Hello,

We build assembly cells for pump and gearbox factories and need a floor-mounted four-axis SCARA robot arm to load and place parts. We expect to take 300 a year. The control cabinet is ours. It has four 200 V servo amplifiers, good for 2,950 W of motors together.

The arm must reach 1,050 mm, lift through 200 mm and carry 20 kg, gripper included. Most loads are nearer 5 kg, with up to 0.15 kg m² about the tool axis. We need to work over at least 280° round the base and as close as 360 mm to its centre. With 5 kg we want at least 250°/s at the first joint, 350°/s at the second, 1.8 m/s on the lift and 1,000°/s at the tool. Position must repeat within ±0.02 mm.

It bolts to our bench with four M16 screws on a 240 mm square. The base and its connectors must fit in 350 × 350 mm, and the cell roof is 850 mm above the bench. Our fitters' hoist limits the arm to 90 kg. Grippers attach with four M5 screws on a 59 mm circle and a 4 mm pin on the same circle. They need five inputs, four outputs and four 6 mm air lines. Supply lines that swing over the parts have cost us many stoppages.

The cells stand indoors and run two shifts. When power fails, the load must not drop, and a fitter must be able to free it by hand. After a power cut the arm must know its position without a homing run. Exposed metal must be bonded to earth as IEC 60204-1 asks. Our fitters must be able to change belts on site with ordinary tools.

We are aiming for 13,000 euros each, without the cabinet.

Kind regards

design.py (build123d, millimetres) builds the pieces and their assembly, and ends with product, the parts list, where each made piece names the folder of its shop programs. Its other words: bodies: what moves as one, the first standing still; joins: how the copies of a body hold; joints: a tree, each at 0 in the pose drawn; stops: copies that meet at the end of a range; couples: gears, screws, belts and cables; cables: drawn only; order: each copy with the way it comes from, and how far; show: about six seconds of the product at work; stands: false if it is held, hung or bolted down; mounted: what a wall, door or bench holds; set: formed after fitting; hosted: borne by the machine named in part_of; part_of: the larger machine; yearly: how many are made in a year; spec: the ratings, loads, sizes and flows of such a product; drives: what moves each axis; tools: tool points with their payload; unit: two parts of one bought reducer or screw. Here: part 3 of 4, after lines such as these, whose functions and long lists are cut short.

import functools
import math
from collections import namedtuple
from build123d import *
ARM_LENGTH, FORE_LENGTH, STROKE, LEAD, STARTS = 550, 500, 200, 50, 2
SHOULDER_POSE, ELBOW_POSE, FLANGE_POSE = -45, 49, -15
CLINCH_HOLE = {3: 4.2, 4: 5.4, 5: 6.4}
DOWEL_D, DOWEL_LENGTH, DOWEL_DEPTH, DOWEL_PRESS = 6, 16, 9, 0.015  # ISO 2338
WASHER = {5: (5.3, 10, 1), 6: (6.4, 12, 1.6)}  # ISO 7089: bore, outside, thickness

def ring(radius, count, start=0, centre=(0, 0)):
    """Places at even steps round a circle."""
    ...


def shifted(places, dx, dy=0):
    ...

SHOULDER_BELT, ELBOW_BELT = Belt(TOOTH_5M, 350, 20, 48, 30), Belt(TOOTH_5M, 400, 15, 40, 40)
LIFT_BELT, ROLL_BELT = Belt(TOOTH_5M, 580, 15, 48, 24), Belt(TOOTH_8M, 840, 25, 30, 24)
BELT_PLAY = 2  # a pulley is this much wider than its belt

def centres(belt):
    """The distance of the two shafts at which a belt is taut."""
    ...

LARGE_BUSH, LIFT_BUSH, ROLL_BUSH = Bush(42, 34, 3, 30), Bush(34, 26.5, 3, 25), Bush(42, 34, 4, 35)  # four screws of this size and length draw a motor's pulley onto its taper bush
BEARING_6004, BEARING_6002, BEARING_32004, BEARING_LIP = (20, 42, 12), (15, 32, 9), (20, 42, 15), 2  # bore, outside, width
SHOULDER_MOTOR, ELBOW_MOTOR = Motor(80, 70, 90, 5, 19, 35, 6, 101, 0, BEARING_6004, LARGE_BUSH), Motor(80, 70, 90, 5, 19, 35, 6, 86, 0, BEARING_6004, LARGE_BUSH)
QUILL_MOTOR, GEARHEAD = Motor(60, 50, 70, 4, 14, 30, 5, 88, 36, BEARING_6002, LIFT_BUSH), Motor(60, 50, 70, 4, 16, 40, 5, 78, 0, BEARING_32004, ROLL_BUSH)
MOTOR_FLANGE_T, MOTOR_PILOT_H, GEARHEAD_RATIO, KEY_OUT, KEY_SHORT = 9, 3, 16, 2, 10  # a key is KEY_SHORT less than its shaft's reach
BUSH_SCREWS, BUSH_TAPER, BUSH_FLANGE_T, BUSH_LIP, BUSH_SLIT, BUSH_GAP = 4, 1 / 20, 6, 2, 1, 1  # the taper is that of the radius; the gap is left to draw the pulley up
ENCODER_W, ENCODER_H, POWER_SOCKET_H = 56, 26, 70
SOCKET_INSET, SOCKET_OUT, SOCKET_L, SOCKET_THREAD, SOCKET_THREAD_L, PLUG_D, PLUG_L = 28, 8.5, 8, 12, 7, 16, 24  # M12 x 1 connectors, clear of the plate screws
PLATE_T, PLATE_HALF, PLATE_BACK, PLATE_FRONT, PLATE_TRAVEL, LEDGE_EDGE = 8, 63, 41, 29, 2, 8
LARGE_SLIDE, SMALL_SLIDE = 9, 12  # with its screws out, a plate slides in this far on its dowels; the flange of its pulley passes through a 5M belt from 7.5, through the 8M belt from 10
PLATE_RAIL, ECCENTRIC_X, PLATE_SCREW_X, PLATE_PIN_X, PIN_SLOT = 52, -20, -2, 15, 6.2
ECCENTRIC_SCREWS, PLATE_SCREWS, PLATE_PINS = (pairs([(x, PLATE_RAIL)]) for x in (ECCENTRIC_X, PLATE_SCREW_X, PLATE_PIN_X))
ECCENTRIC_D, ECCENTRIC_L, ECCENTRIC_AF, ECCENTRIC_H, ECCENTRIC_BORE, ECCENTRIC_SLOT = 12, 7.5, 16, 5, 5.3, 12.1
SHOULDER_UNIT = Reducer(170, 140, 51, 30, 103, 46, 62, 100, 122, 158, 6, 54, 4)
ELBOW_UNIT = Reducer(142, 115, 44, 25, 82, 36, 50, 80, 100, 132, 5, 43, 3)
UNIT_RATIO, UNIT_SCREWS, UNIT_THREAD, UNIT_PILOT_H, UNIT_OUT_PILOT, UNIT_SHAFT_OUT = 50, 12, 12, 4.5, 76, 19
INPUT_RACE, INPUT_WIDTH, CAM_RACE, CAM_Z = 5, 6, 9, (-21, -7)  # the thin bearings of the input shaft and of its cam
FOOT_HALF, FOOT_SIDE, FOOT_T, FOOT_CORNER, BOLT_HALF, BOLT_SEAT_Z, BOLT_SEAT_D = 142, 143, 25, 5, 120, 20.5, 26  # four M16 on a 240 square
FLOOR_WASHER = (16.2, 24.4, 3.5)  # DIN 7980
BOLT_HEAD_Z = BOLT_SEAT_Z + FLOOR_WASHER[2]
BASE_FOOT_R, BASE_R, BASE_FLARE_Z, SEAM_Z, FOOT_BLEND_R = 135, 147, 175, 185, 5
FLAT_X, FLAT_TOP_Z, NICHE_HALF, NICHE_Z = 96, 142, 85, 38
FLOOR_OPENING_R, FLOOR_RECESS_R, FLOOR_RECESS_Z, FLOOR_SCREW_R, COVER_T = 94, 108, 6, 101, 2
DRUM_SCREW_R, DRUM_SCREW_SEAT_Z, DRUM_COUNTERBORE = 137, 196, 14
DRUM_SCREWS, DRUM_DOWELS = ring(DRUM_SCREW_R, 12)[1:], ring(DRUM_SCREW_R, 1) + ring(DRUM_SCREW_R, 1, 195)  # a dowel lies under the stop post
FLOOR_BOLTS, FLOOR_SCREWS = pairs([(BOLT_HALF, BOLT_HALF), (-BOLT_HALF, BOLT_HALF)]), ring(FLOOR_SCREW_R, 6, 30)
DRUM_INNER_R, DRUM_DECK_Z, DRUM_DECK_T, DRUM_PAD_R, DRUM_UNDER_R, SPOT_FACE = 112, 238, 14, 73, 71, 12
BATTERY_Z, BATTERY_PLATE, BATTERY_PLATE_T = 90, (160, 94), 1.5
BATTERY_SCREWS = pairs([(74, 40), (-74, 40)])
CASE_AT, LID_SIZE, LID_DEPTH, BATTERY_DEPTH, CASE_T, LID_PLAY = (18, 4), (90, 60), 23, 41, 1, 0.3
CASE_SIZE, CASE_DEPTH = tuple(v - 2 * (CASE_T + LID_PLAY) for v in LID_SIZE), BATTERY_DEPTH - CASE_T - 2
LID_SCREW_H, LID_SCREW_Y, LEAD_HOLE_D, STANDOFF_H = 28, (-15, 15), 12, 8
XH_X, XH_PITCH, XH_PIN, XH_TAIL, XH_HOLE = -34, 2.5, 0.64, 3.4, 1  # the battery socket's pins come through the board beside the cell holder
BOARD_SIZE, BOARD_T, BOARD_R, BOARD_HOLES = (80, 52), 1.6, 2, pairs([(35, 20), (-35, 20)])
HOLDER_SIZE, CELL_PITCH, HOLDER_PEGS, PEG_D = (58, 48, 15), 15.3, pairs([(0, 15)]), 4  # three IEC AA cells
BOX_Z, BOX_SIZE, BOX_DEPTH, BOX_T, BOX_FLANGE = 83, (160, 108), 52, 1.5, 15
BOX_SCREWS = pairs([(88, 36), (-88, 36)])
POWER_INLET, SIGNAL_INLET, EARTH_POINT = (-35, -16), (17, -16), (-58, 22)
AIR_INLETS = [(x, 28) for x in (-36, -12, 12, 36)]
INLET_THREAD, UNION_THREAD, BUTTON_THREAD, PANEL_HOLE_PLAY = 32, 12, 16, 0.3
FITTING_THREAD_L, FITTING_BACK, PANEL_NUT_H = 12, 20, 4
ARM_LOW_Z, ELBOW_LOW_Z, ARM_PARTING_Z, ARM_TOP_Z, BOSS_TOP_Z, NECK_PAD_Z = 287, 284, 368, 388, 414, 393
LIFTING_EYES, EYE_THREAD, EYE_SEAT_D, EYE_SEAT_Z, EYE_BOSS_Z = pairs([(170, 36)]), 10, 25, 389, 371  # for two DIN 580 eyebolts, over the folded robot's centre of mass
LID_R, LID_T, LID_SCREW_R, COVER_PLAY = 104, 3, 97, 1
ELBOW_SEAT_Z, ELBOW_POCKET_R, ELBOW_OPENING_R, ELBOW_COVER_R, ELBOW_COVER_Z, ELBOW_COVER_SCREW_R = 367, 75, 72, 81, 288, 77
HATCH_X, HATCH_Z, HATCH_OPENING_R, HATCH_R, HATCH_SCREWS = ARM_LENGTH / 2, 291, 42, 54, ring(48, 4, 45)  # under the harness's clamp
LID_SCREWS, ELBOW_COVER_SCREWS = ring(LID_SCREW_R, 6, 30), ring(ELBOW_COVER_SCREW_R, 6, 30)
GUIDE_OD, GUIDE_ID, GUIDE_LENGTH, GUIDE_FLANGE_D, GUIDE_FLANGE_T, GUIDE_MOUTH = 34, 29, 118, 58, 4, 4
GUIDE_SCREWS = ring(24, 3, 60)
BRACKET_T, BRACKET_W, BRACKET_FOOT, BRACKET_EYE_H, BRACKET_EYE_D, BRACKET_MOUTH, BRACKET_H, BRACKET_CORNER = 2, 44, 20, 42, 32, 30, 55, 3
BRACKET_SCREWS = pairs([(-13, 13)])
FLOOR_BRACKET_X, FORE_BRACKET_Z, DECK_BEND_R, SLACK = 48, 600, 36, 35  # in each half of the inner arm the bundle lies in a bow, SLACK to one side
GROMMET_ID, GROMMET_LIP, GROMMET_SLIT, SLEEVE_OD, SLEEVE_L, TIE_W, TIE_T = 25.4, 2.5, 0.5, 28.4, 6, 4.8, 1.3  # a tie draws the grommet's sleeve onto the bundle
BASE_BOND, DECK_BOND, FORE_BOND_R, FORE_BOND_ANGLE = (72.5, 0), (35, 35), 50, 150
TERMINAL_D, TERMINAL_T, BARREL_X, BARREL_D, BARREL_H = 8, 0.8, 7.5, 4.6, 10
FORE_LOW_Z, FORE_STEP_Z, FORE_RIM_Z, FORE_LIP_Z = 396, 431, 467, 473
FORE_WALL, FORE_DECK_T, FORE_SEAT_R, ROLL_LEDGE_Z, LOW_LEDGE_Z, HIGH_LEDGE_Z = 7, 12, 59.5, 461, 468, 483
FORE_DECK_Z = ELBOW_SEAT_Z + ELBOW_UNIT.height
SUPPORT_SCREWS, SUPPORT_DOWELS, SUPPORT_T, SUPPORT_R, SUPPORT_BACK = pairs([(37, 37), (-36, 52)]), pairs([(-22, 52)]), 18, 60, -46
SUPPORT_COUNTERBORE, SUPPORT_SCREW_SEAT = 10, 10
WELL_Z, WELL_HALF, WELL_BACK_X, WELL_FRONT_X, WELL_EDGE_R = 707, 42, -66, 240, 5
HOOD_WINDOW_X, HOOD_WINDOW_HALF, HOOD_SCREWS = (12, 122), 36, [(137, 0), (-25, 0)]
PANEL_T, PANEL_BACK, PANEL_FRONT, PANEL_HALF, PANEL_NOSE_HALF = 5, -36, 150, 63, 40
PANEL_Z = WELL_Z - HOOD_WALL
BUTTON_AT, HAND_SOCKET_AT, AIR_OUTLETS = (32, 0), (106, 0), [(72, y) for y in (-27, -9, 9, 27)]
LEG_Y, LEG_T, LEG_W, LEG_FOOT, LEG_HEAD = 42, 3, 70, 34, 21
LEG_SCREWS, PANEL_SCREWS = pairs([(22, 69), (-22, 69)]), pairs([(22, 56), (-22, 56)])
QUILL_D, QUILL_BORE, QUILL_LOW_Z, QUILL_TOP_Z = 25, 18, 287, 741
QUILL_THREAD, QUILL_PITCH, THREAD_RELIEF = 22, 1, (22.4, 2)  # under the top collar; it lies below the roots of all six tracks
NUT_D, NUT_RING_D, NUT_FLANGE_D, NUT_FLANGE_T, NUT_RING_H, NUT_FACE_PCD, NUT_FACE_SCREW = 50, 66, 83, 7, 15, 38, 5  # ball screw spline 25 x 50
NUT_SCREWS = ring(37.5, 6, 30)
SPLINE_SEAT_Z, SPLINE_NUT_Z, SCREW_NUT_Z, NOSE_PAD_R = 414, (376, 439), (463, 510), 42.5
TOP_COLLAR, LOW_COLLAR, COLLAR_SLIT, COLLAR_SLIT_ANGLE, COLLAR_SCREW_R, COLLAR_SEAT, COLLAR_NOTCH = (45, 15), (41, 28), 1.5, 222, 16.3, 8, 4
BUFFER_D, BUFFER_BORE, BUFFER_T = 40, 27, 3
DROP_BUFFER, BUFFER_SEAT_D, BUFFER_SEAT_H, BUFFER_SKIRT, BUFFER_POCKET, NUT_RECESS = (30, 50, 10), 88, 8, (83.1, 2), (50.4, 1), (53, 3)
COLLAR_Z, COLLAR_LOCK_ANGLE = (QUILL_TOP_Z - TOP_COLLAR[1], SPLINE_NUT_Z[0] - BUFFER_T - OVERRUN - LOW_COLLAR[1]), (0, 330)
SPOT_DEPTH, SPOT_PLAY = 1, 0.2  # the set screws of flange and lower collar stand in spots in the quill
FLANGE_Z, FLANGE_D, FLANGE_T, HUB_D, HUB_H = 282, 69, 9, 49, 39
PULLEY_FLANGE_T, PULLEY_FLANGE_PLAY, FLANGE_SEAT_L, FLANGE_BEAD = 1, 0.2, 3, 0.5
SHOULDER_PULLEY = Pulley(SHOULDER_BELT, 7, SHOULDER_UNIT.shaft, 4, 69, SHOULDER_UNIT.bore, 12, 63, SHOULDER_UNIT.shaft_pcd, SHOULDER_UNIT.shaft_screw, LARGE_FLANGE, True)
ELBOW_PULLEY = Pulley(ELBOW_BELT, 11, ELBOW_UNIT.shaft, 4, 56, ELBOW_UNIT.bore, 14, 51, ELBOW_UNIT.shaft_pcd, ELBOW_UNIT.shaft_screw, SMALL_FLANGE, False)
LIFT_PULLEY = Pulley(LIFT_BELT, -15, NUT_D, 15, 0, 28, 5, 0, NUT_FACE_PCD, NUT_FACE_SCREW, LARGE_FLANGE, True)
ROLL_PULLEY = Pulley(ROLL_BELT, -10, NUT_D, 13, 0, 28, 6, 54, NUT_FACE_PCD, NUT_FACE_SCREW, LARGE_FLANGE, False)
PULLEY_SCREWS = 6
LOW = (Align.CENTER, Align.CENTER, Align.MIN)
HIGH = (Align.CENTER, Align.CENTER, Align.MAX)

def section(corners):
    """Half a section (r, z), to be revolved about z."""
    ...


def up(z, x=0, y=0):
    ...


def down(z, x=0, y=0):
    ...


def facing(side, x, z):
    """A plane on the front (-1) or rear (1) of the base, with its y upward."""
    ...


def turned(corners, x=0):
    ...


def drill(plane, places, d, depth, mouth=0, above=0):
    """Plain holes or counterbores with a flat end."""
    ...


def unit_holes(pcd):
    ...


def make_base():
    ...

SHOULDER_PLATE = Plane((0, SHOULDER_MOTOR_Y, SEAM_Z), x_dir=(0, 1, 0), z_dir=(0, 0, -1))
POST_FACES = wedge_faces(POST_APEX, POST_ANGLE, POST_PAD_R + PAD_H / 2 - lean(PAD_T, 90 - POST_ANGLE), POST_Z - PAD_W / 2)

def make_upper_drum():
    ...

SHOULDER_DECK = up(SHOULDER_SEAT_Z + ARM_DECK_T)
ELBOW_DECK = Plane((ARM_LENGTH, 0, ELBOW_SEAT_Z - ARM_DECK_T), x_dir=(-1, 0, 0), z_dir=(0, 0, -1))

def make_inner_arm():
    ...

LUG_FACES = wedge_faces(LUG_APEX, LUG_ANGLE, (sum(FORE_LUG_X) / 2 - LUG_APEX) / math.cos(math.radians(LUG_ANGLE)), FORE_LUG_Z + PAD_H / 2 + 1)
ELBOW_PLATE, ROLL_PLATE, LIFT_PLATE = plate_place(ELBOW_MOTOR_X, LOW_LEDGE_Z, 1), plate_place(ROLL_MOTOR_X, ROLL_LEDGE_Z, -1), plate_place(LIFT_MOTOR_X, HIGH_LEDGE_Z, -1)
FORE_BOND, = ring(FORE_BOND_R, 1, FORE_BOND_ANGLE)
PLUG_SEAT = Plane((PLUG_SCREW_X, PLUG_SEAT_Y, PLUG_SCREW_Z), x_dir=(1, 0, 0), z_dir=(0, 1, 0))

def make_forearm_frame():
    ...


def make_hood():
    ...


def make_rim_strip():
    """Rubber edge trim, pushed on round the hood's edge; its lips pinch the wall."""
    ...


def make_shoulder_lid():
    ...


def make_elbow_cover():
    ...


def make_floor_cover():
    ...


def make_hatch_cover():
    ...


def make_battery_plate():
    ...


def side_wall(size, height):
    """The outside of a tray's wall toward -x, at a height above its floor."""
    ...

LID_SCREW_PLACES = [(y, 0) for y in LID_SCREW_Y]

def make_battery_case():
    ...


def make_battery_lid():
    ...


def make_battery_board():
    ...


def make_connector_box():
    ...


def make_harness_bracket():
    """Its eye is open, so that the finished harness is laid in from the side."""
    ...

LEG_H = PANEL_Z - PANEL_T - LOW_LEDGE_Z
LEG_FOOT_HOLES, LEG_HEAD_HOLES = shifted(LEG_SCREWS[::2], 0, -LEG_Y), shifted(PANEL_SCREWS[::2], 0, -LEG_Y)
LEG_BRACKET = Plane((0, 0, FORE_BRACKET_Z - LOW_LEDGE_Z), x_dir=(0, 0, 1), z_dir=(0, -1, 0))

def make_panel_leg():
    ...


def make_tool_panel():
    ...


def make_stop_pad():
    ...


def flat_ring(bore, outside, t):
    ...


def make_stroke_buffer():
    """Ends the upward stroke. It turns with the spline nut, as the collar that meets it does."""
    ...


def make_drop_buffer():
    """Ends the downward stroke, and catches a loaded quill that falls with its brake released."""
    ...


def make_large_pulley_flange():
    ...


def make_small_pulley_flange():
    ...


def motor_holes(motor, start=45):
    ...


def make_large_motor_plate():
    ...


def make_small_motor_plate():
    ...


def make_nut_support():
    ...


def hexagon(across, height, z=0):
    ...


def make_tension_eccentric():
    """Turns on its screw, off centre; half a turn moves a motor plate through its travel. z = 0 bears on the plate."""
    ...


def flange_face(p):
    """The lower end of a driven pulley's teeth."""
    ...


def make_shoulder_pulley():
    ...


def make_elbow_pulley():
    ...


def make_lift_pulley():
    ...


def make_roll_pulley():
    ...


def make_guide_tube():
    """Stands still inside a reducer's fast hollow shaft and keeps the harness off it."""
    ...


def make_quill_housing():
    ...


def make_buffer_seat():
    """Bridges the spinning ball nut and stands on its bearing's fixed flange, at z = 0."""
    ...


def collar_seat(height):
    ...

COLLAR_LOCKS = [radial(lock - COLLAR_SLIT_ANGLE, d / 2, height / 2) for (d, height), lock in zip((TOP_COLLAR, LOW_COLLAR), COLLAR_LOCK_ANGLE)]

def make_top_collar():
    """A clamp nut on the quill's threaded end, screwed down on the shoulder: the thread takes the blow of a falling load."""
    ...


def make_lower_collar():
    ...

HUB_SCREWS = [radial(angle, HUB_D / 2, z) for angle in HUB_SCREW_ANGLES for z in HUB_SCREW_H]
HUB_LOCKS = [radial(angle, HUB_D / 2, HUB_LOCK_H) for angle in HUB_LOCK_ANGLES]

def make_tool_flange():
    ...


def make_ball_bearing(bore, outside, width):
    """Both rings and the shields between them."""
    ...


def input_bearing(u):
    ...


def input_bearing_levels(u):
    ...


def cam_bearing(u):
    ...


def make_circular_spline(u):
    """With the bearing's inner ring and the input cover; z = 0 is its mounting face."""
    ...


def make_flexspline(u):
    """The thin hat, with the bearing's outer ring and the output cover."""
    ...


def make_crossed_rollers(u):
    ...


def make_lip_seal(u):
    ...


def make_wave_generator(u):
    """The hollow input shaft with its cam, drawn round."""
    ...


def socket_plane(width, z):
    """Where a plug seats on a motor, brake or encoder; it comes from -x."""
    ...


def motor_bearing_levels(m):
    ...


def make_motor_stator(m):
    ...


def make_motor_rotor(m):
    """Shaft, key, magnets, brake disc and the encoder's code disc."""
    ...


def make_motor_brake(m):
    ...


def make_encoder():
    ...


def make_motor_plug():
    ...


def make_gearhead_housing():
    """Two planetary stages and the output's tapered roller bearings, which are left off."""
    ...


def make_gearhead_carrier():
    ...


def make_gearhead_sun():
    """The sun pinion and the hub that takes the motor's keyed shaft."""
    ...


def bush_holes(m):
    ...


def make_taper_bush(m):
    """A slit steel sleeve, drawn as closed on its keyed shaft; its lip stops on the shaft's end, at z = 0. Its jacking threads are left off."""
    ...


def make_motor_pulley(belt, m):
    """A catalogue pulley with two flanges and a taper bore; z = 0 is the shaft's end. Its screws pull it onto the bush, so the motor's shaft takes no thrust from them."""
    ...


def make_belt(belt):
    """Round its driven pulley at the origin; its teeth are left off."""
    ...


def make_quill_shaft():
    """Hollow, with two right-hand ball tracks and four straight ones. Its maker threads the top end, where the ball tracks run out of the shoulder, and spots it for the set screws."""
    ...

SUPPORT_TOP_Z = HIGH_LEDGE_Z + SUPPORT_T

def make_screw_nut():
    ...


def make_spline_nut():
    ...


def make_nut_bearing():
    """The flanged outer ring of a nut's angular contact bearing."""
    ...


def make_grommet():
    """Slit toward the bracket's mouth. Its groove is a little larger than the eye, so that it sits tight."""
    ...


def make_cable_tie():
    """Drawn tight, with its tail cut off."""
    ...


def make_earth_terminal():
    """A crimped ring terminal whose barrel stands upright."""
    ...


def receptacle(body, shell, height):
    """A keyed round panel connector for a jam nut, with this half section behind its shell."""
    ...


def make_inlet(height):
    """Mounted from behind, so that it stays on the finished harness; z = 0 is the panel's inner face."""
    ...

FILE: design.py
# Behind the tool panel, button and hand connector end in an M12 socket; z = 0 is the panel's outer face.
FITTING_STEM = [(SOCKET_THREAD / 2, -FITTING_BACK), (SOCKET_THREAD / 2, -FITTING_THREAD_L), (BUTTON_THREAD / 2, -FITTING_THREAD_L), (BUTTON_THREAD / 2, 0)]


def make_hand_connector():
    return receptacle([*FITTING_STEM, (10, 0), (10, 2.5), (7, 2.5)], 14, 9)


def make_air_union():
    """Push-in bulkhead union for 6 mm tube."""
    r = UNION_THREAD / 2
    with BuildPart() as part:
        revolve(section([(0, -FITTING_BACK), (5, -FITTING_BACK), (5, -FITTING_THREAD_L), (r, -FITTING_THREAD_L), (r, 8), (4, 8), (4, 10), (5.5, 10), (5.5, 12), (0, 12)]), Axis.Z)
        add(hexagon(14, 4))
        drill(up(12), [(0, 0)], 4, 12 + FITTING_BACK)
        drill(up(12), [(0, 0)], 6.1, 12)
        drill(down(-FITTING_BACK), [(0, 0)], 6.1, 12)
    return part.part


def make_brake_button():
    r = BUTTON_THREAD / 2
    return turned([(0, -FITTING_BACK), *FITTING_STEM, (r + 1.5, 0), (r + 1.5, 9), (r, 9), (r, 17, 1), (0, 17)])


def make_nut(thread, across, height=PANEL_NUT_H):
    with BuildPart() as part:
        add(hexagon(across, height))
        drill(up(height), [(0, 0)], thread, height)
    return part.part


CELL_D, CELL_L, CELL_H = 14.3, 50.3, 8.7
CELL_PLACES = [Plane((-side * CELL_L / 2, y, CELL_H), x_dir=(0, 0, 1), z_dir=(side, 0, 0)) for side, y in ((1, -CELL_PITCH), (-1, 0), (1, CELL_PITCH))]


def make_cell_holder():
    with BuildPart() as part:
        Box(*HOLDER_SIZE, align=LOW)
        with Locations(*HOLDER_PEGS):
            Cylinder(PEG_D / 2 - 0.1, BOARD_T, align=HIGH)
        for place in CELL_PLACES:
            drill(place.offset(CELL_L), [(0, 0)], CELL_D + 0.3, CELL_L)
            with Locations((0, place.origin.Y, CELL_H)):
                Box(CELL_L, CELL_D - 0.6, HOLDER_SIZE[2], align=LOW, mode=Mode.SUBTRACT)
    return part.part


def make_cell():
    r = CELL_D / 2
    return turned([(0, 0), (r - 0.4, 0), (r, 0.5), (r, 48.6), (r - 0.4, 49.1), (2.55, 49.1), (2.55, CELL_L), (0, CELL_L)])


XH_MOUTH, XH_GRIP = (5.8, 4.2), 0.04


def make_battery_socket():
    """JST XH, two pins."""
    with BuildPart() as part:
        Box(7.4, 5.8, 7, align=LOW)
        with Locations((0, 0, 2)):
            Box(*XH_MOUTH, 5, align=LOW, mode=Mode.SUBTRACT)
        with GridLocations(XH_PITCH, 0, 2, 1):
            Box(XH_PIN, XH_PIN, XH_TAIL, align=HIGH)
    return part.part


def make_battery_plug():
    with BuildPart() as part:
        Box(*[side + XH_GRIP for side in XH_MOUTH], 7.8, align=LOW)
    return part.part


# ---- Standard parts

CAP_HEAD = {3: (5.5, 3, 2.5), 4: (7, 4, 3), 5: (8.5, 5, 4), 6: (10, 6, 5), 8: (13, 8, 6), 16: (24, 9, 12)}  # ISO 4762; M16: DIN 7984
BUTTON_HEAD = {3: (5.7, 1.65, 2), 4: (7.6, 2.2, 2.5), 5: (9.5, 2.75, 3)}  # ISO 7380


def shank(size, length):
    c = min(0.12 * size, 0.6)
    return [(0, -length), (size / 2 - c, -length), (size / 2, c - length), (size / 2, 0)]


@functools.cache
def make_cap_screw(size, length):
    d, h, key = CAP_HEAD[size]
    with BuildPart() as part:
        revolve(section([*shank(size, length), (d / 2, 0), (d / 2, 0.9 * h), (d / 2 - 0.08 * h, h), (0, h)]), Axis.Z)
        add(hexagon(key, h, 0.45 * h), mode=Mode.SUBTRACT)
    return part.part


@functools.cache
def make_button_screw(size, length):
    d, h, key = BUTTON_HEAD[size]
    with BuildPart() as part:
        revolve(section([*shank(size, length), (d / 2, 0), (d / 2, 0.15 * h), (0.36 * d, 0.85 * h, d / 3), (0.21 * d, h), (0, h)]), Axis.Z)
        add(hexagon(key, h, 0.4 * h), mode=Mode.SUBTRACT)
    return part.part


@functools.cache
def make_set_screw(size, length):
    with BuildPart() as part:
        revolve(section([*shank(size, length), (0, 0)]), Axis.Z)
        add(hexagon(size / 2, length, -0.39 * length), mode=Mode.SUBTRACT)
    return part.part


@functools.cache
def make_dowel():
    r = DOWEL_D / 2
    return turned([(0, 0), (r - 0.6, 0), (r, 0.6), (r, DOWEL_LENGTH - 0.6), (r - 0.6, DOWEL_LENGTH), (0, DOWEL_LENGTH)])


@functools.cache
def make_washer(bore, outside, t):
    return flat_ring(bore, outside, t)


@functools.cache
def make_clinch_nut(size):
    d, h = {3: (6.3, 1.5), 4: (7.9, 2), 5: (8.7, 2)}[size]
    return turned([(size / 2, -0.9), (CLINCH_HOLE[size] / 2, -0.9), (CLINCH_HOLE[size] / 2, 0), (d / 2, 0), (d / 2, h), (size / 2, h)])


def make_standoff():
    return turned([(1.5, 0), (CLINCH_HOLE[3] / 2, 0), (CLINCH_HOLE[3] / 2, STANDOFF_H), (1.5, STANDOFF_H)])


# ---- Where everything stands

ARM = Rot(0, 0, 180 + SHOULDER_POSE)
FORE = ARM * Pos(ARM_LENGTH, 0, 0) * Rot(0, 0, ELBOW_POSE)
NOSE = FORE * Pos(FORE_LENGTH, 0, 0)
FLIP, HALF_TURN = Rot(180, 0, 0), Rot(0, 0, 180)


def height(z):
    return Pos(0, 0, z)


def spots(place, places, z=0):
    return [place * Pos(x, y, z) for x, y in places]


FLOOR_COVER, HATCH_COVER = height(FLOOR_RECESS_Z - COVER_T), ARM * Pos(HATCH_X, 0, HATCH_Z - COVER_T)
SHOULDER_IN, SHOULDER_OUT = height(DRUM_DECK_Z) * FLIP, ARM * height(DRUM_DECK_Z) * FLIP
ELBOW_IN, ELBOW_OUT = FORE * height(FORE_DECK_Z), ARM * Pos(ARM_LENGTH, 0, FORE_DECK_Z) * HALF_TURN
DECKS = [ARM * SHOULDER_DECK.location, ARM * ELBOW_DECK.location]
PLATES = [SHOULDER_PLATE.location, FORE * ELBOW_PLATE.location, FORE * ROLL_PLATE.location, FORE * LIFT_PLATE.location]
ECCENTRICS = [plate * Pos(ECCENTRIC_X, side * (PLATE_RAIL + PLATE_TRAVEL), PLATE_T) * Rot(0, 0, 90 * side) for plate in PLATES for side in (1, -1)]
SHOULDER_SERVO, ELBOW_SERVO = PLATES[0] * height(PLATE_T), PLATES[1] * height(PLATE_T)
ROLL_GEAR, LIFT_SERVO = (plate * height(PLATE_T) * HALF_TURN for plate in PLATES[2:])
ROLL_SERVO = ROLL_GEAR * height(GEARHEAD.stack)
SERVOS = [(SHOULDER_SERVO, SHOULDER_MOTOR), (ELBOW_SERVO, ELBOW_MOTOR), (ROLL_SERVO, QUILL_MOTOR), (LIFT_SERVO, QUILL_MOTOR)]
ENCODERS = [place * height(m.stack + m.brake) for place, m in SERVOS]
POWER_PLUGS = [place * socket_plane(m.flange, POWER_SOCKET_H).location for place, m in SERVOS]
ENCODER_PLUGS = [place * socket_plane(ENCODER_W, ENCODER_H / 2).location for place in ENCODERS]
BRAKE_PLUGS = [place * socket_plane(m.flange, m.stack + m.brake / 2).location for place, m in SERVOS[2:]]
DRIVERS = [(place * height(-m.reach), belt, m) for place, belt, m in
           ((SHOULDER_SERVO, SHOULDER_BELT, SHOULDER_MOTOR), (ELBOW_SERVO, ELBOW_BELT, ELBOW_MOTOR), (ROLL_GEAR, ROLL_BELT, GEARHEAD), (LIFT_SERVO, LIFT_BELT, QUILL_MOTOR))]
DRIVEN = [(SHOULDER_IN * height(UNIT_SHAFT_OUT), SHOULDER_PULLEY), (ELBOW_IN * height(UNIT_SHAFT_OUT), ELBOW_PULLEY),
          (NOSE * height(SPLINE_NUT_Z[1]), ROLL_PULLEY), (NOSE * height(SCREW_NUT_Z[0]) * FLIP, LIFT_PULLEY)]
BELTS = [place * Pos(centres(belt) * way, 0, BELT_PLAY / 2) * Rot(0, 0, 180 * (way > 0)) for (place, belt, m), way in zip(DRIVERS, (-1, -1, 1, 1))]
PULLEY_BOLTS = [spots(place, ring(p.pcd / 2, PULLEY_SCREWS), p.web) for place, p in DRIVEN]
PULLEY_FLANGES = [place * flange_face(p).location for place, p in DRIVEN]
BUSH_BOLTS = [spots(place * down(-PULLEY_FLANGE_T).location, bush_holes(m)) for place, belt, m in DRIVERS]
SHOULDER_OUT_BOLTS, ELBOW_OUT_BOLTS = spots(DECKS[0], unit_holes(SHOULDER_UNIT.outer_pcd)), spots(DECKS[1], unit_holes(ELBOW_UNIT.outer_pcd))
ELBOW_IN_BOLTS = spots(ELBOW_IN, unit_holes(ELBOW_UNIT.inner_pcd), FORE_DECK_T)
SPLINE_SEAT, SCREW_SEAT, BUFFER_SEAT = NOSE * height(SPLINE_SEAT_Z), NOSE * height(SUPPORT_TOP_Z), NOSE * height(SUPPORT_TOP_Z + NUT_FLANGE_T)
TOOL_FLANGE = NOSE * height(FLANGE_Z) * Rot(0, 0, FLANGE_POSE)
COLLARS = [NOSE * height(z) * Rot(0, 0, COLLAR_SLIT_ANGLE) for z in COLLAR_Z]

COLLAR_SPOTS = [place * lock.location * height(r - size[0] / 2) for place, lock, size, r in zip(COLLARS, COLLAR_LOCKS, (TOP_COLLAR, LOW_COLLAR), (QUILL_THREAD / 2, QUILL_D / 2 - SPOT_DEPTH))]
LEGS = [FORE * turn * Pos(0, LEG_Y, LOW_LEDGE_Z) for turn in (Location(), HALF_TURN)]
BRACKETS = [Pos(FLOOR_BRACKET_X, 0, FLOOR_RECESS_Z), HATCH_COVER * height(COVER_T), LEGS[0] * LEG_BRACKET.location]
PANEL, LID, ELBOW_COVER = FORE * height(PANEL_Z), ARM * height(BOSS_TOP_Z - LID_T), ARM * down(ELBOW_COVER_Z, ARM_LENGTH).location
FRONT = facing(-1, FLAT_X, BATTERY_Z).location
CASE = FRONT * Pos(*CASE_AT, BATTERY_PLATE_T)
CASE_LID = CASE * Pos(LID_PLAY, 0, BATTERY_DEPTH) * FLIP
BOARD = CASE * height(STANDOFF_H + BOARD_T) * FLIP
HOLDER, BATTERY_SOCKET = CASE * height(STANDOFF_H + BOARD_T), BOARD * Pos(XH_X, 0, BOARD_T) * Rot(0, 0, 90)
BOX = facing(-1, -FLAT_X - BOX_DEPTH, BOX_Z).location
INLETS, AIR_IN = ([place * FLIP for place in places] for places in (spots(BOX, [POWER_INLET, SIGNAL_INLET], BOX_T), spots(BOX, AIR_INLETS)))
AIR_OUT, TOOL_FITTINGS = spots(PANEL, AIR_OUTLETS), spots(PANEL, [BUTTON_AT, HAND_SOCKET_AT])
PANEL_PLUGS = [place * height(SOCKET_THREAD_L - FITTING_BACK) * FLIP for place in TOOL_FITTINGS]
PADS = [face.location * Rot(0, 0, 90) for face in POST_FACES] + [FORE * face.location for face in LUG_FACES]
EYES = [place * facing(1, 0, BRACKET_EYE_H).location for place in BRACKETS]
BONDS = [facing(1, FLAT_X, BOX_Z).location * Pos(*BASE_BOND) * Rot(0, 0, -90), *[deck * Pos(*DECK_BOND) for deck in DECKS],
         FORE * Pos(*FORE_BOND, FORE_DECK_Z + FORE_DECK_T) * Rot(0, 0, FORE_BOND_ANGLE)]
BOX_BOND = BOX * Pos(*EARTH_POINT, BOX_T + 2) * HALF_TURN
DOWEL_SEAT = 0.5 - DOWEL_DEPTH

if __name__ == "__main__":
    large_plate, small_plate, encoder, plug = make_large_motor_plate(), make_small_motor_plate(), make_encoder(), make_motor_plug()
    quill_stator, quill_rotor, quill_brake = make_motor_stator(QUILL_MOTOR), make_motor_rotor(QUILL_MOTOR), make_motor_brake(QUILL_MOTOR)
    large_bearing, small_bearing = make_ball_bearing(*BEARING_6004), make_ball_bearing(*BEARING_6002)
    guide, bracket, grommet, leg, pad = make_guide_tube(), make_harness_bracket(), make_grommet(), make_panel_leg(), make_stop_pad()
    eccentric, large_flange, large_bush = make_tension_eccentric(), make_large_pulley_flange(), make_taper_bush(ELBOW_MOTOR)
    nut_bearing, union, cell, standoff, tie, terminal = make_nut_bearing(), make_air_union(), make_cell(), make_standoff(), make_cable_tie(), make_earth_terminal()
    inlet_nut, union_nut, fitting_nut = make_nut(INLET_THREAD, 38), make_nut(UNION_THREAD, 14), make_nut(BUTTON_THREAD, 19)
    assembly = Compound(children=[
        Location() * make_base(),  # Base-1
        *[p * make_washer(*FLOOR_WASHER) for p in spots(Location(), FLOOR_BOLTS, BOLT_SEAT_Z)],  # Floor washer
        *[p * make_cap_screw(16, BOLT_HEAD_Z) for p in spots(Location(), FLOOR_BOLTS, BOLT_HEAD_Z)],  # Floor bolt
        FLOOR_COVER * make_floor_cover(),  # Floor cover-1
        Location() * make_upper_drum(),  # Upper drum-1
        *[p * make_cap_screw(8, 25) for p in spots(Location(), DRUM_SCREWS, DRUM_SCREW_SEAT_Z)],  # Drum screw
        *[p * make_dowel() for p in spots(height(SEAM_Z), DRUM_DOWELS, DOWEL_SEAT)],  # Drum dowel
        *[p * pad for p in PADS],  # Stop pad

        FRONT * make_battery_plate(),  # Battery plate-1
        CASE * make_battery_case(),  # Battery case-1
        CASE_LID * make_battery_lid(),  # Battery lid-1
        BOARD * make_battery_board(),  # Battery board-1
        HOLDER * make_cell_holder(),  # Cell holder-1
        *[HOLDER * p.location * cell for p in CELL_PLACES],  # Cell
        BATTERY_SOCKET * make_battery_socket(),  # Battery socket-1
        BATTERY_SOCKET * height(2) * make_battery_plug(),  # Battery plug-1
        *[p * standoff for p in spots(CASE, BOARD_HOLES)],  # Standoff
        *[p * make_cap_screw(3, 6) for p in spots(HOLDER, BOARD_HOLES)],  # Board screw
        *[p * FLIP * make_clinch_nut(3) for p in spots(CASE * side_wall(CASE_SIZE, LID_SCREW_H).location, LID_SCREW_PLACES, -CASE_T)],  # Case nut
        *[p * make_button_screw(3, 6) for p in spots(CASE * side_wall(CASE_SIZE, LID_SCREW_H).location, LID_SCREW_PLACES, CASE_T)],  # Case screw
        *[p * make_button_screw(4, 8) for p in spots(FRONT, BATTERY_SCREWS, BATTERY_PLATE_T)],  # Battery plate screw

        BOX * make_connector_box(),  # Connector box-1
        INLETS[0] * make_inlet(21),  # Power connector-1
        INLETS[1] * make_inlet(19),  # Signal connector-1
        *[p * height(BOX_T) * inlet_nut for p in INLETS],  # Connector nut
        *[p * union for p in AIR_IN + AIR_OUT],  # Air union
        *[p * height(-t) * FLIP * union_nut for places, t in ((AIR_IN, BOX_T), (AIR_OUT, PANEL_T)) for p in places],  # Union nut
        BOX * Pos(*EARTH_POINT, BOX_T) * make_clinch_nut(4),  # Earth nut-1
        BOX * Pos(*EARTH_POINT) * FLIP * make_cap_screw(4, 8),  # Earth screw-1
        *[p * terminal for p in (*BONDS, BOX_BOND)],  # Earth terminal
        *[p * height(TERMINAL_T) * make_cap_screw(4, 8) for p in BONDS],  # Bonding screw
        BOX_BOND * height(TERMINAL_T) * make_nut(4, 7, 3.2),  # Terminal nut-1
        *[p * FLIP * make_button_screw(4, 8) for p in spots(BOX, BOX_SCREWS, BOX_DEPTH - BOX_T)],  # Box screw

        SHOULDER_IN * make_circular_spline(SHOULDER_UNIT),  # Shoulder circular spline-1
        SHOULDER_IN * make_crossed_rollers(SHOULDER_UNIT),  # Shoulder crossed rollers-1
        SHOULDER_IN * make_wave_generator(SHOULDER_UNIT),  # Shoulder wave generator-1
        SHOULDER_IN * height(CAM_Z[0]) * make_ball_bearing(*cam_bearing(SHOULDER_UNIT)),  # Shoulder cam bearing-1
        *[SHOULDER_IN * height(z) * make_ball_bearing(*input_bearing(SHOULDER_UNIT)) for z in input_bearing_levels(SHOULDER_UNIT)],  # Shoulder input bearing
        SHOULDER_OUT * make_flexspline(SHOULDER_UNIT),  # Shoulder flexspline-1
        SHOULDER_OUT * make_lip_seal(SHOULDER_UNIT),  # Shoulder lip seal-1
        *[p * make_cap_screw(6, 25) for p in spots(SHOULDER_IN, unit_holes(SHOULDER_UNIT.inner_pcd), DRUM_DECK_T)],  # Shoulder input screw
        *[p * make_washer(*WASHER[6]) for p in SHOULDER_OUT_BOLTS],  # Shoulder washer
        *[p * height(WASHER[6][2]) * make_cap_screw(6, 25) for p in SHOULDER_OUT_BOLTS],  # Shoulder output screw
        ELBOW_IN * make_circular_spline(ELBOW_UNIT),  # Elbow circular spline-1
        ELBOW_IN * make_crossed_rollers(ELBOW_UNIT),  # Elbow crossed rollers-1
        ELBOW_IN * make_wave_generator(ELBOW_UNIT),  # Elbow wave generator-1
        ELBOW_IN * height(CAM_Z[0]) * make_ball_bearing(*cam_bearing(ELBOW_UNIT)),  # Elbow cam bearing-1
        *[ELBOW_IN * height(z) * make_ball_bearing(*input_bearing(ELBOW_UNIT)) for z in input_bearing_levels(ELBOW_UNIT)],  # Elbow input bearing
        ELBOW_OUT * make_flexspline(ELBOW_UNIT),  # Elbow flexspline-1
        ELBOW_OUT * make_lip_seal(ELBOW_UNIT),  # Elbow lip seal-1
        *[p * make_washer(*WASHER[5]) for p in ELBOW_IN_BOLTS + ELBOW_OUT_BOLTS],  # Elbow washer
        *[p * height(WASHER[5][2]) * make_cap_screw(5, 20) for p in ELBOW_IN_BOLTS],  # Elbow input screw
        *[p * height(WASHER[5][2]) * make_cap_screw(5, 25) for p in ELBOW_OUT_BOLTS],  # Elbow output screw

        *[p * large_plate for p in PLATES[:2]],  # Large motor plate
        *[p * small_plate for p in PLATES[2:]],  # Small motor plate
        *[p * make_dowel() for plate in PLATES for p in spots(plate, PLATE_PINS, DOWEL_SEAT)],  # Plate dowel
        *[p * eccentric for p in ECCENTRICS],  # Tension eccentric
        *[p * make_cap_screw(5, 25) for plate in PLATES for p in spots(plate, ECCENTRIC_SCREWS, PLATE_T + ECCENTRIC_H)],  # Eccentric screw
        *[p * make_washer(*WASHER[5]) for plate in PLATES for p in spots(plate, PLATE_SCREWS, PLATE_T)],  # Plate washer
        *[p * make_cap_screw(5, 20) for plate in PLATES for p in spots(plate, PLATE_SCREWS, PLATE_T + WASHER[5][2])],  # Plate screw
        SHOULDER_SERVO * make_motor_stator(SHOULDER_MOTOR),  # Shoulder stator-1
        SHOULDER_SERVO * make_motor_rotor(SHOULDER_MOTOR),  # Shoulder rotor-1
        *[SHOULDER_SERVO * height(z) * large_bearing for z in motor_bearing_levels(SHOULDER_MOTOR)],  # Shoulder rotor bearing
        ENCODERS[0] * encoder,  # Shoulder encoder-1
        ELBOW_SERVO * make_motor_stator(ELBOW_MOTOR),  # Elbow stator-1
        ELBOW_SERVO * make_motor_rotor(ELBOW_MOTOR),  # Elbow rotor-1
        *[ELBOW_SERVO * height(z) * large_bearing for z in motor_bearing_levels(ELBOW_MOTOR)],  # Elbow rotor bearing
        ENCODERS[1] * encoder,  # Elbow encoder-1
        *[p * quill_stator for p in (ROLL_SERVO, LIFT_SERVO)],  # Quill stator
        *[p * quill_rotor for p in (ROLL_SERVO, LIFT_SERVO)],  # Quill rotor
        *[p * height(z) * small_bearing for p in (ROLL_SERVO, LIFT_SERVO) for z in motor_bearing_levels(QUILL_MOTOR)],  # Quill rotor bearing
        *[p * height(QUILL_MOTOR.stack) * quill_brake for p in (ROLL_SERVO, LIFT_SERVO)],  # Quill brake
        *[p * encoder for p in ENCODERS[2:]],  # Quill encoder
        ROLL_GEAR * make_gearhead_housing(),  # Gearhead housing-1
        ROLL_GEAR * make_gearhead_carrier(),  # Gearhead carrier-1
        ROLL_GEAR * make_gearhead_sun(),  # Gearhead sun-1
        *[p * plug for p in POWER_PLUGS],  # Power plug
        *[p * plug for p in BRAKE_PLUGS],  # Brake plug
        *[p * plug for p in ENCODER_PLUGS],  # Encoder plug
        *[p * make_cap_screw(5, 16) for place, m in SERVOS[:2] for p in spots(place, motor_holes(m), MOTOR_FLANGE_T)],  # Large motor screw
        *[p * make_cap_screw(4, 16) for place, m in SERVOS[2:] for p in spots(place, motor_holes(m), MOTOR_FLANGE_T)],  # Small motor screw
        *[p * make_cap_screw(4, 16) for p in spots(ROLL_GEAR, motor_holes(GEARHEAD, 0), MOTOR_FLANGE_T)],  # Gearhead screw

        DRIVERS[0][0] * make_motor_pulley(*DRIVERS[0][1:]),  # Shoulder motor pulley-1
        DRIVERS[1][0] * make_motor_pulley(*DRIVERS[1][1:]),  # Elbow motor pulley-1
        DRIVERS[2][0] * make_motor_pulley(*DRIVERS[2][1:]),  # Roll motor pulley-1
        DRIVERS[3][0] * make_motor_pulley(*DRIVERS[3][1:]),  # Lift motor pulley-1
        *[place * large_bush for place, belt, m in DRIVERS[:2]],  # Large taper bush
        DRIVERS[2][0] * make_taper_bush(GEARHEAD),  # Roll taper bush-1
        DRIVERS[3][0] * make_taper_bush(QUILL_MOTOR),  # Lift taper bush-1
        *[p * make_cap_screw(LARGE_BUSH.screw, LARGE_BUSH.length) for p in BUSH_BOLTS[0] + BUSH_BOLTS[1]],  # Large bush screw
        *[p * make_cap_screw(ROLL_BUSH.screw, ROLL_BUSH.length) for p in BUSH_BOLTS[2]],  # Roll bush screw
        *[p * make_cap_screw(LIFT_BUSH.screw, LIFT_BUSH.length) for p in BUSH_BOLTS[3]],  # Lift bush screw
        DRIVEN[0][0] * make_shoulder_pulley(),  # Shoulder pulley-1
        DRIVEN[1][0] * make_elbow_pulley(),  # Elbow pulley-1
        DRIVEN[2][0] * make_roll_pulley(),  # Roll pulley-1
        DRIVEN[3][0] * make_lift_pulley(),  # Lift pulley-1
        *[PULLEY_FLANGES[k] * large_flange for k in (0, 2, 3)],  # Large pulley flange
        PULLEY_FLANGES[1] * make_small_pulley_flange(),  # Small pulley flange-1
        *[p * make_cap_screw(4, 20) for p in PULLEY_BOLTS[0]],  # Shoulder pulley screw
        *[p * make_cap_screw(3, 25) for p in PULLEY_BOLTS[1]],  # Elbow pulley screw
        *[p * make_cap_screw(NUT_FACE_SCREW, 16) for p in PULLEY_BOLTS[2] + PULLEY_BOLTS[3]],  # Nut pulley screw
        BELTS[0] * make_belt(SHOULDER_BELT),  # Shoulder belt-1
        BELTS[1] * make_belt(ELBOW_BELT),  # Elbow belt-1
        BELTS[2] * make_belt(ROLL_BELT),  # Roll belt-1
        BELTS[3] * make_belt(LIFT_BELT),  # Lift belt-1

        ARM * make_inner_arm(),  # Inner arm-1
        LID * make_shoulder_lid(),  # Shoulder lid-1
        ELBOW_COVER * make_elbow_cover(),  # Elbow cover-1
        HATCH_COVER * make_hatch_cover(),  # Hatch cover-1
        *[p * make_set_screw(EYE_THREAD, 10) for p in spots(ARM, LIFTING_EYES, EYE_SEAT_Z)],  # Eye plug
        *[p * make_button_screw(4, 10) for p in spots(LID, LID_SCREWS, LID_T)],  # Lid screw
        *[p * make_button_screw(4, 8) for p in spots(FLOOR_COVER * FLIP, FLOOR_SCREWS) + spots(ELBOW_COVER, ELBOW_COVER_SCREWS, COVER_T) + spots(HATCH_COVER * FLIP, HATCH_SCREWS)],  # Cover screw
        *[p * guide for p in DECKS],  # Guide tube
        *[p * make_cap_screw(4, 12) for deck in DECKS for p in spots(deck, GUIDE_SCREWS, GUIDE_FLANGE_T)],  # Guide screw
        *[p * bracket for p in BRACKETS],  # Harness bracket
        *[p * grommet for p in EYES],  # Grommet
        *[p * height(BRACKET_T + GROMMET_LIP + (SLEEVE_L - TIE_W) / 2) * tie for p in EYES],  # Cable tie
        *[p * make_cap_screw(4, 6) for place in BRACKETS[:2] for p in spots(place, BRACKET_SCREWS, BRACKET_T)],  # Cover bracket screw
        *[p * make_cap_screw(4, 8) for p in spots(BRACKETS[2], BRACKET_SCREWS, BRACKET_T)],  # Leg bracket screw
        *[p * FLIP * make_clinch_nut(4) for place, t in zip(BRACKETS, (COVER_T, COVER_T, LEG_T)) for p in spots(place, BRACKET_SCREWS, -t)],  # Bracket nut

        FORE * make_forearm_frame(),  # Forearm frame-1
        FORE * PLUG_SEAT.location * make_cap_screw(6, 8),  # Blanking screw-1
        NOSE * height(FORE_LOW_Z) * make_quill_housing(),  # Quill housing-1
        NOSE * height(HIGH_LEDGE_Z) * make_nut_support(),  # Nut support-1
        *[p * make_dowel() for p in spots(NOSE * height(HIGH_LEDGE_Z), SUPPORT_DOWELS, DOWEL_SEAT)],  # Support dowel
        *[p * make_cap_screw(5, 20) for p in spots(NOSE * height(HIGH_LEDGE_Z), SUPPORT_SCREWS, SUPPORT_SCREW_SEAT)],  # Support screw
        SPLINE_SEAT * make_spline_nut(),  # Spline nut-1
        SPLINE_SEAT * nut_bearing,  # Spline nut bearing-1
        SCREW_SEAT * make_screw_nut(),  # Ball nut-1
        SCREW_SEAT * nut_bearing,  # Ball nut bearing-1
        *[p * make_cap_screw(4, 35) for p in spots(SPLINE_SEAT, NUT_SCREWS, NUT_FLANGE_T)],  # Spline flange screw
        BUFFER_SEAT * make_buffer_seat(),  # Buffer seat-1
        *[p * make_cap_screw(4, 25) for p in spots(BUFFER_SEAT, NUT_SCREWS, BUFFER_SEAT_H)],  # Ball nut flange screw
        BUFFER_SEAT * height(BUFFER_SEAT_H - BUFFER_POCKET[1]) * make_drop_buffer(),  # Drop buffer-1
        NOSE * height(SPLINE_NUT_Z[0] - BUFFER_T) * make_stroke_buffer(),  # Stroke buffer-1
        NOSE * height(QUILL_LOW_Z) * make_quill_shaft(),  # Quill shaft-1
        COLLARS[0] * make_top_collar(),  # Top collar-1
        COLLARS[1] * make_lower_collar(),  # Lower collar-1
        *[p * collar_seat(size[1]).location * make_cap_screw(4, 16) for p, size in zip(COLLARS, (TOP_COLLAR, LOW_COLLAR))],  # Collar screw
        *[p * height(8) * make_set_screw(4, 8) for p in COLLAR_SPOTS],  # Collar set screw
        TOOL_FLANGE * make_tool_flange(),  # Tool flange-1
        *[TOOL_FLANGE * p.location * height(-2 - SPOT_DEPTH) * make_set_screw(5, 10) for p in HUB_SCREWS],  # Hub set screw
        *[TOOL_FLANGE * p.location * height(-2) * make_set_screw(4, 10) for p in HUB_LOCKS],  # Hub lock screw

        *[p * leg for p in LEGS],  # Panel leg
        *[p * make_cap_screw(5, 12) for p in spots(FORE * height(LOW_LEDGE_Z), LEG_SCREWS, LEG_T)],  # Leg screw
        *[p * FLIP * make_clinch_nut(4) for place in LEGS for p in spots(place, LEG_HEAD_HOLES, LEG_H - LEG_T)],  # Leg nut
        PANEL * height(-PANEL_T) * make_tool_panel(),  # Tool panel-1
        *[p * make_button_screw(4, 10) for p in spots(PANEL, PANEL_SCREWS)],  # Panel screw
        *[p * FLIP * make_clinch_nut(5) for p in spots(PANEL, HOOD_SCREWS, -PANEL_T)],  # Hood nut
        TOOL_FITTINGS[0] * make_brake_button(),  # Brake release button-1
        TOOL_FITTINGS[1] * make_hand_connector(),  # Hand connector-1
        *[p * plug for p in PANEL_PLUGS],  # Panel plug
        *[p * height(-PANEL_T) * FLIP * fitting_nut for p in TOOL_FITTINGS],  # Fitting nut
        FORE * make_hood(),  # Hood-1
        FORE * make_rim_strip(),  # Rim strip-1
        *[p * make_button_screw(5, 10) for p in spots(FORE * height(WELL_Z), HOOD_SCREWS)],  # Hood screw
    ])


# ---- Harness

def xyz(vector):
    return [round(v, 3) for v in vector]


def point(place, *at):
    return xyz((place * Pos(*at)).position)


def way(place, *along):
    return xyz((place * Pos(*along)).position - place.position)


def stop(body, place, at, along):
    """One station of a cable: a place on a body, and the way that it runs there."""
    return [body, point(place, *at), way(place, *along)]


X, Y, Z, BACK, DOWN = (1, 0, 0), (0, 1, 0), (0, 0, 1), (-1, 0, 0), (0, 0, -1)
STRAND = 6.2  # the bundle has twelve places at this pitch; the two thin leads share one
BUNDLE = [place for k, start in ((1, 90), (4, 30), (7, 71), (7, 109)) for place in ring(STRAND * math.sqrt(k / 3), 3, start)]


CLEAR = BRACKET_T + GROMMET_LIP + SLEEVE_L + 2  # how far beyond a bracket the bundle runs straight


# Between its three clamps the bundle is free for 580 mm at the shoulder and 550 mm at the elbow, and twists by 280 degrees a metre at most.
def trunk(strand, aside=0):
    """From the base's floor up the shoulder's axis, along the arm in two slack bows, and up the elbow's axis."""
    (a, b), = shifted([BUNDLE[strand]], 0, aside * STRAND / 4)
    eye, bend, base = BRACKET_EYE_H, DECK_BEND_R, Location()
    floor, top, middle, under = FLOOR_RECESS_Z + eye, SHOULDER_DECK.origin.Z, HATCH_Z + eye, ELBOW_DECK.origin.Z
    along_arm = [(bend, 0, top + bend), ((bend + HATCH_X) / 2, -SLACK, (top + bend + middle) / 2), (HATCH_X - 4, 0, middle), (HATCH_X + CLEAR, 0, middle),
                 ((HATCH_X + ARM_LENGTH - bend) / 2, SLACK, (middle + under - bend) / 2), (ARM_LENGTH - bend, 0, under - bend)]
    return [stop("base", base, (FLOOR_BRACKET_X + CLEAR, -b, floor - a), BACK), stop("base", base, (eye, -b, floor - a), BACK), stop("base", base, (-a, -b, floor + eye), Z),
            stop("arm", ARM, (a, b, top), Z), *[stop("arm", ARM, (x, y + b, z - a), X) for x, y, z in along_arm], stop("arm", ARM, (ARM_LENGTH + a, b, under), Z),
            stop("forearm", FORE, (a, b, FORE_BRACKET_Z - 4), Z), stop("forearm", FORE, (a, b, FORE_BRACKET_Z + CLEAR), Z)]


def leaving(fitting, dx=0, dy=0, body="base"):
    return stop(body, fitting, (dx, dy, -FITTING_BACK), DOWN)


def arriving(fitting):
    return stop("forearm", fitting, (0, 0, -FITTING_BACK), Z)


def plugged(plug, body="forearm"):
    return stop(body, plug, (0, 0, PLUG_L), DOWN)


def from_button(dx, dy):
    return stop("forearm", PANEL_PLUGS[0], (dx, dy, PLUG_L), Z)


def crimped(body, terminal):
    return stop(body, terminal, (BARREL_X, 0, BARREL_H), DOWN)


def deck_loop(deck, sense):
    """An earth wire's long loop from the bundle to the terminal on a deck (1), or the other way (-1)."""
    turn = [((130, 0, DECK_BEND_R), X), ((155, 20, DECK_BEND_R), Y), ((130, 40, DECK_BEND_R), BACK), ((70, DECK_BOND[1], DECK_BEND_R), BACK), ((DECK_BOND[0] + BARREL_X, DECK_BOND[1], BARREL_H), DOWN)]
    return [stop("arm", deck, (x, y, z), [sense * v for v in along]) for (x, y, z), along in turn[::sense]]


def over(x, y, z, along=X):
    return stop("forearm", FORE, (x, y, z), along)


def cable(d, finish, *through):
    return {"d": d, "finish": finish, "through": list(through)}


def copies(name, count, first=1):
    return [f"{name}-{k}" for k in range(first, first + count)]


def nth(name, each, k):
    """The copies that belong to the k-th of several like groups."""
    return copies(name, each, each * k + 1)


# ---- Order of assembly

def put(names, along=None, travel=0):
    step = {"put": [names] if isinstance(names, str) else names}
    return step | {"from": list(along), "travel": travel} if along else step


def one_by_one(names, places, travel, along=Z):
    return [put(name, way(place, *along), travel) for name, place in zip(names, places)]


def group(name, *steps):
    return {"group": name, "steps": list(steps)}


DRIVE_NAMES = ("Shoulder", "Elbow", "Roll", "Lift")
PULLEYS = [f"{name} pulley-1" for name in DRIVE_NAMES]
FLANGES = ["Large pulley flange-1", "Small pulley flange-1", "Large pulley flange-2", "Large pulley flange-3"]
BUSHES = [*copies("Large taper bush", 2), "Roll taper bush-1", "Lift taper bush-1"]

BUSH_SCREW_SETS = [nth(f"{name} bush screw", BUSH_SCREWS, k) for name, k in (("Large", 0), ("Large", 1), ("Roll", 0), ("Lift", 0))]


def pulley_unit(k):
    """The endless belt is dropped over the pulley's open end onto the flange, and goes into the robot with it."""
    return group(PULLEYS[k], put(FLANGES[k]), put(PULLEYS[k], Z, 20), put(f"{DRIVE_NAMES[k]} belt-1", Z, 40))


def drive_unit(k, name, plate, motors):
    """Plate, motor, bush and pulley, built on the bench."""
    outward, shaft = way(PLATES[k], *Z), way(PLATES[k], *DOWN)
    return group(f"{name} motor", put(plate), *[step for unit, screws in motors for step in (put(unit, outward, 60), put(screws, outward, 20))],
                 put(BUSHES[k], shaft, 45), put(f"{name} motor pulley-1", shaft, 35), put(BUSH_SCREW_SETS[k], shaft, 40))


def drive_fitted(k, name):
    """The plate lands on the inner ends of its dowel slots, with its pulley through the slack belt, and is slid out. A socket on the eccentrics draws the belt taut before the four screws are tightened."""
    outward, plugs = way(PLATES[k], *Z), [f"Power plug-{k + 1}", f"Encoder plug-{k + 1}", *[f"Brake plug-{k - 1}"] * (k > 1)]
    path = [way(PLATES[k], -(SMALL_SLIDE if k > 1 else LARGE_SLIDE), 0, 0), way(PLATES[k], 0, 0, 100)]
    return [put(f"@{name} motor") | {"path": path}, put(nth("Tension eccentric", 2, k) + nth("Plate washer", 2, k), outward, 200),
            put(nth("Eccentric screw", 2, k) + nth("Plate screw", 2, k), outward, 200), put(plugs, way(POWER_PLUGS[k], *Z), 12)]


def bracket_unit(k):
    return group(f"bracket {k + 1}", put(f"Harness bracket-{k + 1}"), put(f"Grommet-{k + 1}", way(BRACKETS[k], *Z), 35))


def bonded(k, travel):
    return one_by_one([f"Earth terminal-{k + 1}", f"Bonding screw-{k + 1}"], [BONDS[k]] * 2, travel)


def reducer_parts(joint):
    return [f"{joint} {part}-1" for part in ("circular spline", "crossed rollers", "wave generator", "flexspline", "lip seal", "cam bearing")] + copies(f"{joint} input bearing", 2)


def motor_parts(joint, k=0):
    return [f"{joint} {part}-{k + 1}" for part in ("stator", "rotor", "encoder", *["brake"] * (joint == "Quill"))] + nth(f"{joint} rotor bearing", 2, k)


ORDER = [
    put("Base-1"), put(copies("Drum dowel", 2), Z, 20),
    *[pulley_unit(k) for k in range(4)], *[bracket_unit(k) for k in range(3)],
    *[group(name, put(sheet), put(nth("Bracket nut", 2, k), DOWN, 10), put(f"@bracket {k + 1}", Z, 20), put(nth("Cover bracket screw", 2, k), Z, 15))
      for k, (name, sheet) in enumerate((("floor cover", "Floor cover-1"), ("hatch cover", "Hatch cover-1")))],
    put("@floor cover", DOWN, 70), put(copies("Cover screw", 6), DOWN, 15),
    put(copies("Floor washer", 4), Z, 200), put(copies("Floor bolt", 4), Z, 220),
    drive_unit(0, "Shoulder", "Large motor plate-1", [(motor_parts("Shoulder"), nth("Large motor screw", 4, 0))]),
    group("shoulder", put("Upper drum-1"), put(nth("Plate dowel", 2, 0), DOWN, 20), *one_by_one(copies("Stop pad", 2), PADS[:2], 10),
          put(reducer_parts("Shoulder"), Z, 80), put(copies("Shoulder input screw", UNIT_SCREWS), DOWN, 50),
          put("@Shoulder pulley-1", DOWN, 50), put(copies("Shoulder pulley screw", PULLEY_SCREWS), DOWN, 50), *drive_fitted(0, "Shoulder")),
    put("@shoulder", Z, 150), put(copies("Drum screw", len(DRUM_SCREWS)), Z, 110),
    put("Inner arm-1", Z, 40), put(copies("Shoulder washer", UNIT_SCREWS), Z, 140), put(copies("Shoulder output screw", UNIT_SCREWS), Z, 140),
    put("Guide tube-1", Z, 240), put(nth("Guide screw", 3, 0), Z, 130), *bonded(1, 130),
    group("forearm", put("Forearm frame-1"), put(copies("Plate dowel", 6, 3) + copies("Support dowel", 2), Z, 20),
          *one_by_one(copies("Stop pad", 2, 3), PADS[2:], 10), put("Blanking screw-1", way(FORE, *Y), 25),
          put(reducer_parts("Elbow"), DOWN, 50), put(nth("Elbow washer", UNIT_SCREWS, 0), Z, 80), put(copies("Elbow input screw", UNIT_SCREWS), Z, 80)),
    put("@forearm", Z, 50), put(nth("Elbow washer", UNIT_SCREWS, 1), DOWN, 110), put(copies("Elbow output screw", UNIT_SCREWS), DOWN, 110),
    put("@Elbow pulley-1", Z, 70), put(copies("Elbow pulley screw", PULLEY_SCREWS), Z, 70),
    put("Guide tube-2", DOWN, 200), put(nth("Guide screw", 3, 1), DOWN, 100), *bonded(2, 100), *bonded(3, 70),
    drive_unit(1, "Elbow", "Large motor plate-2", [(motor_parts("Elbow"), nth("Large motor screw", 4, 1))]),
    *drive_fitted(1, "Elbow"),
    put(["Spline nut-1", "Spline nut bearing-1"], Z, 120), put("Stroke buffer-1", DOWN, 20), put("Quill housing-1", DOWN, 40), put(copies("Spline flange screw", 6), Z, 110),
    put("@Roll pulley-1", Z, 70), put(nth("Nut pulley screw", PULLEY_SCREWS, 0), Z, 70),
    drive_unit(2, "Roll", "Small motor plate-1", [(["Gearhead housing-1", "Gearhead carrier-1", "Gearhead sun-1"], copies("Gearhead screw", 4)), (motor_parts("Quill", 0), nth("Small motor screw", 4, 0))]),
    *drive_fitted(2, "Roll"),
    # On the bench the shaft is wound up through the ball nut, top end first, where its ball tracks are open; the lift belt already hangs on its pulley, and so goes round the shaft.
    # Then all come down together, the belt between the four posts, and the straight tracks slide into the spline nut.
    # Both nuts come on sleeves that keep their balls in, and that the shaft pushes out
    group("ball screw", put("Nut support-1"), put(["Ball nut-1", "Ball nut bearing-1"], Z, 50), put("Buffer seat-1", Z, 15), put(copies("Ball nut flange screw", 6), Z, 30), put("Drop buffer-1", Z, 10),
          put("@Lift pulley-1", DOWN, 25), put(nth("Nut pulley screw", PULLEY_SCREWS, 1), DOWN, 30), put("Quill shaft-1", DOWN, 300) | {"lead": LEAD, "at": xyz(SCREW_SEAT.position)}),
    put("@ball screw", Z, 220), put(copies("Support screw", 4), Z, 40),
    drive_unit(3, "Lift", "Small motor plate-2", [(motor_parts("Quill", 1), nth("Small motor screw", 4, 1))]),
    *drive_fitted(3, "Lift"),
    put("Lower collar-1", DOWN, 100), put("Collar screw-2", way(COLLARS[1], 0, -1, 0), 25), put("Collar set screw-2", way(COLLAR_SPOTS[1], *Z), 15), put("Tool flange-1", DOWN, 45),
    *one_by_one(copies("Hub set screw", len(HUB_SCREWS)) + copies("Hub lock screw", len(HUB_LOCKS)), [TOOL_FLANGE * p.location for p in HUB_SCREWS + HUB_LOCKS], 15),
    group("left leg", put("Panel leg-1"), put(nth("Leg nut", 2, 0), DOWN, 10), put(nth("Bracket nut", 2, 2), way(FORE, *Y), 10),
          put("@bracket 3", way(FORE, 0, -1, 0), 20), put(copies("Leg bracket screw", 2), way(FORE, 0, -1, 0), 15)),
    group("right leg", put("Panel leg-2"), put(nth("Leg nut", 2, 1), DOWN, 10)),
    put("@left leg", Z, 240), put("@right leg", Z, 240), put(copies("Leg screw", 4), Z, 30),
    group("tool panel", put("Tool panel-1"), put(copies("Hood nut", 2), DOWN, 10), put(copies("Air union", 4, 5) + ["Brake release button-1", "Hand connector-1"], Z, 25),
          put(copies("Union nut", 4, 5) + copies("Fitting nut", 2), DOWN, 25)),
    put("@tool panel", Z, 30), put(copies("Panel screw", 4), Z, 15),
    # The finished harness goes in by the base's rear window, with both joints at mid-range: its plugs pass the guide tubes one after another, and the air tubes last. It is laid into
    # the three slit grommets and tied; the plugs and terminals listed above go on with it
    put(copies("Panel plug", 2), DOWN, 12), *bonded(0, 60), put("@hatch cover", DOWN, 70), *[{"put": [tie], "in_place": "tied"} for tie in copies("Cable tie", 3)], put(copies("Cover screw", 4, 13), DOWN, 15),
    group("connector box", put("Connector box-1"), put(["Earth nut-1", "Power connector-1", "Signal connector-1"], BACK, 80), put(["Earth screw-1", *copies("Air union", 4), *copies("Connector nut", 2)], X, 25),
          put(copies("Union nut", 4), BACK, 60), put("Earth terminal-5", BACK, 60), put("Terminal nut-1", BACK, 60)),
    put("@connector box", X, 60), put(copies("Box screw", 4), X, 60),
    group("battery board", put("Battery board-1"), put("Battery socket-1", X, 20), put("Cell holder-1", BACK, 20)),
    group("battery box", put("Battery case-1"), put(copies("Standoff", 4), X, 15), put(copies("Case nut", 2), (0, -1, 0), 10), put("Battery plate-1", X, 10),
          put("@battery board", BACK, 45), put(copies("Board screw", 4), BACK, 40), put(copies("Cell", 3), BACK, 40), put("Battery plug-1", X, 20),
          put("Battery lid-1", BACK, 30), put(copies("Case screw", 2), Y, 10)),
    put("@battery box", BACK, 60), put(copies("Battery plate screw", 4), BACK, 60),
    put(copies("Eye plug", 2), Z, 15), put("Shoulder lid-1", Z, 20), put(copies("Lid screw", 6), Z, 20), put("Elbow cover-1", DOWN, 20), put(copies("Cover screw", 6, 7), DOWN, 20),
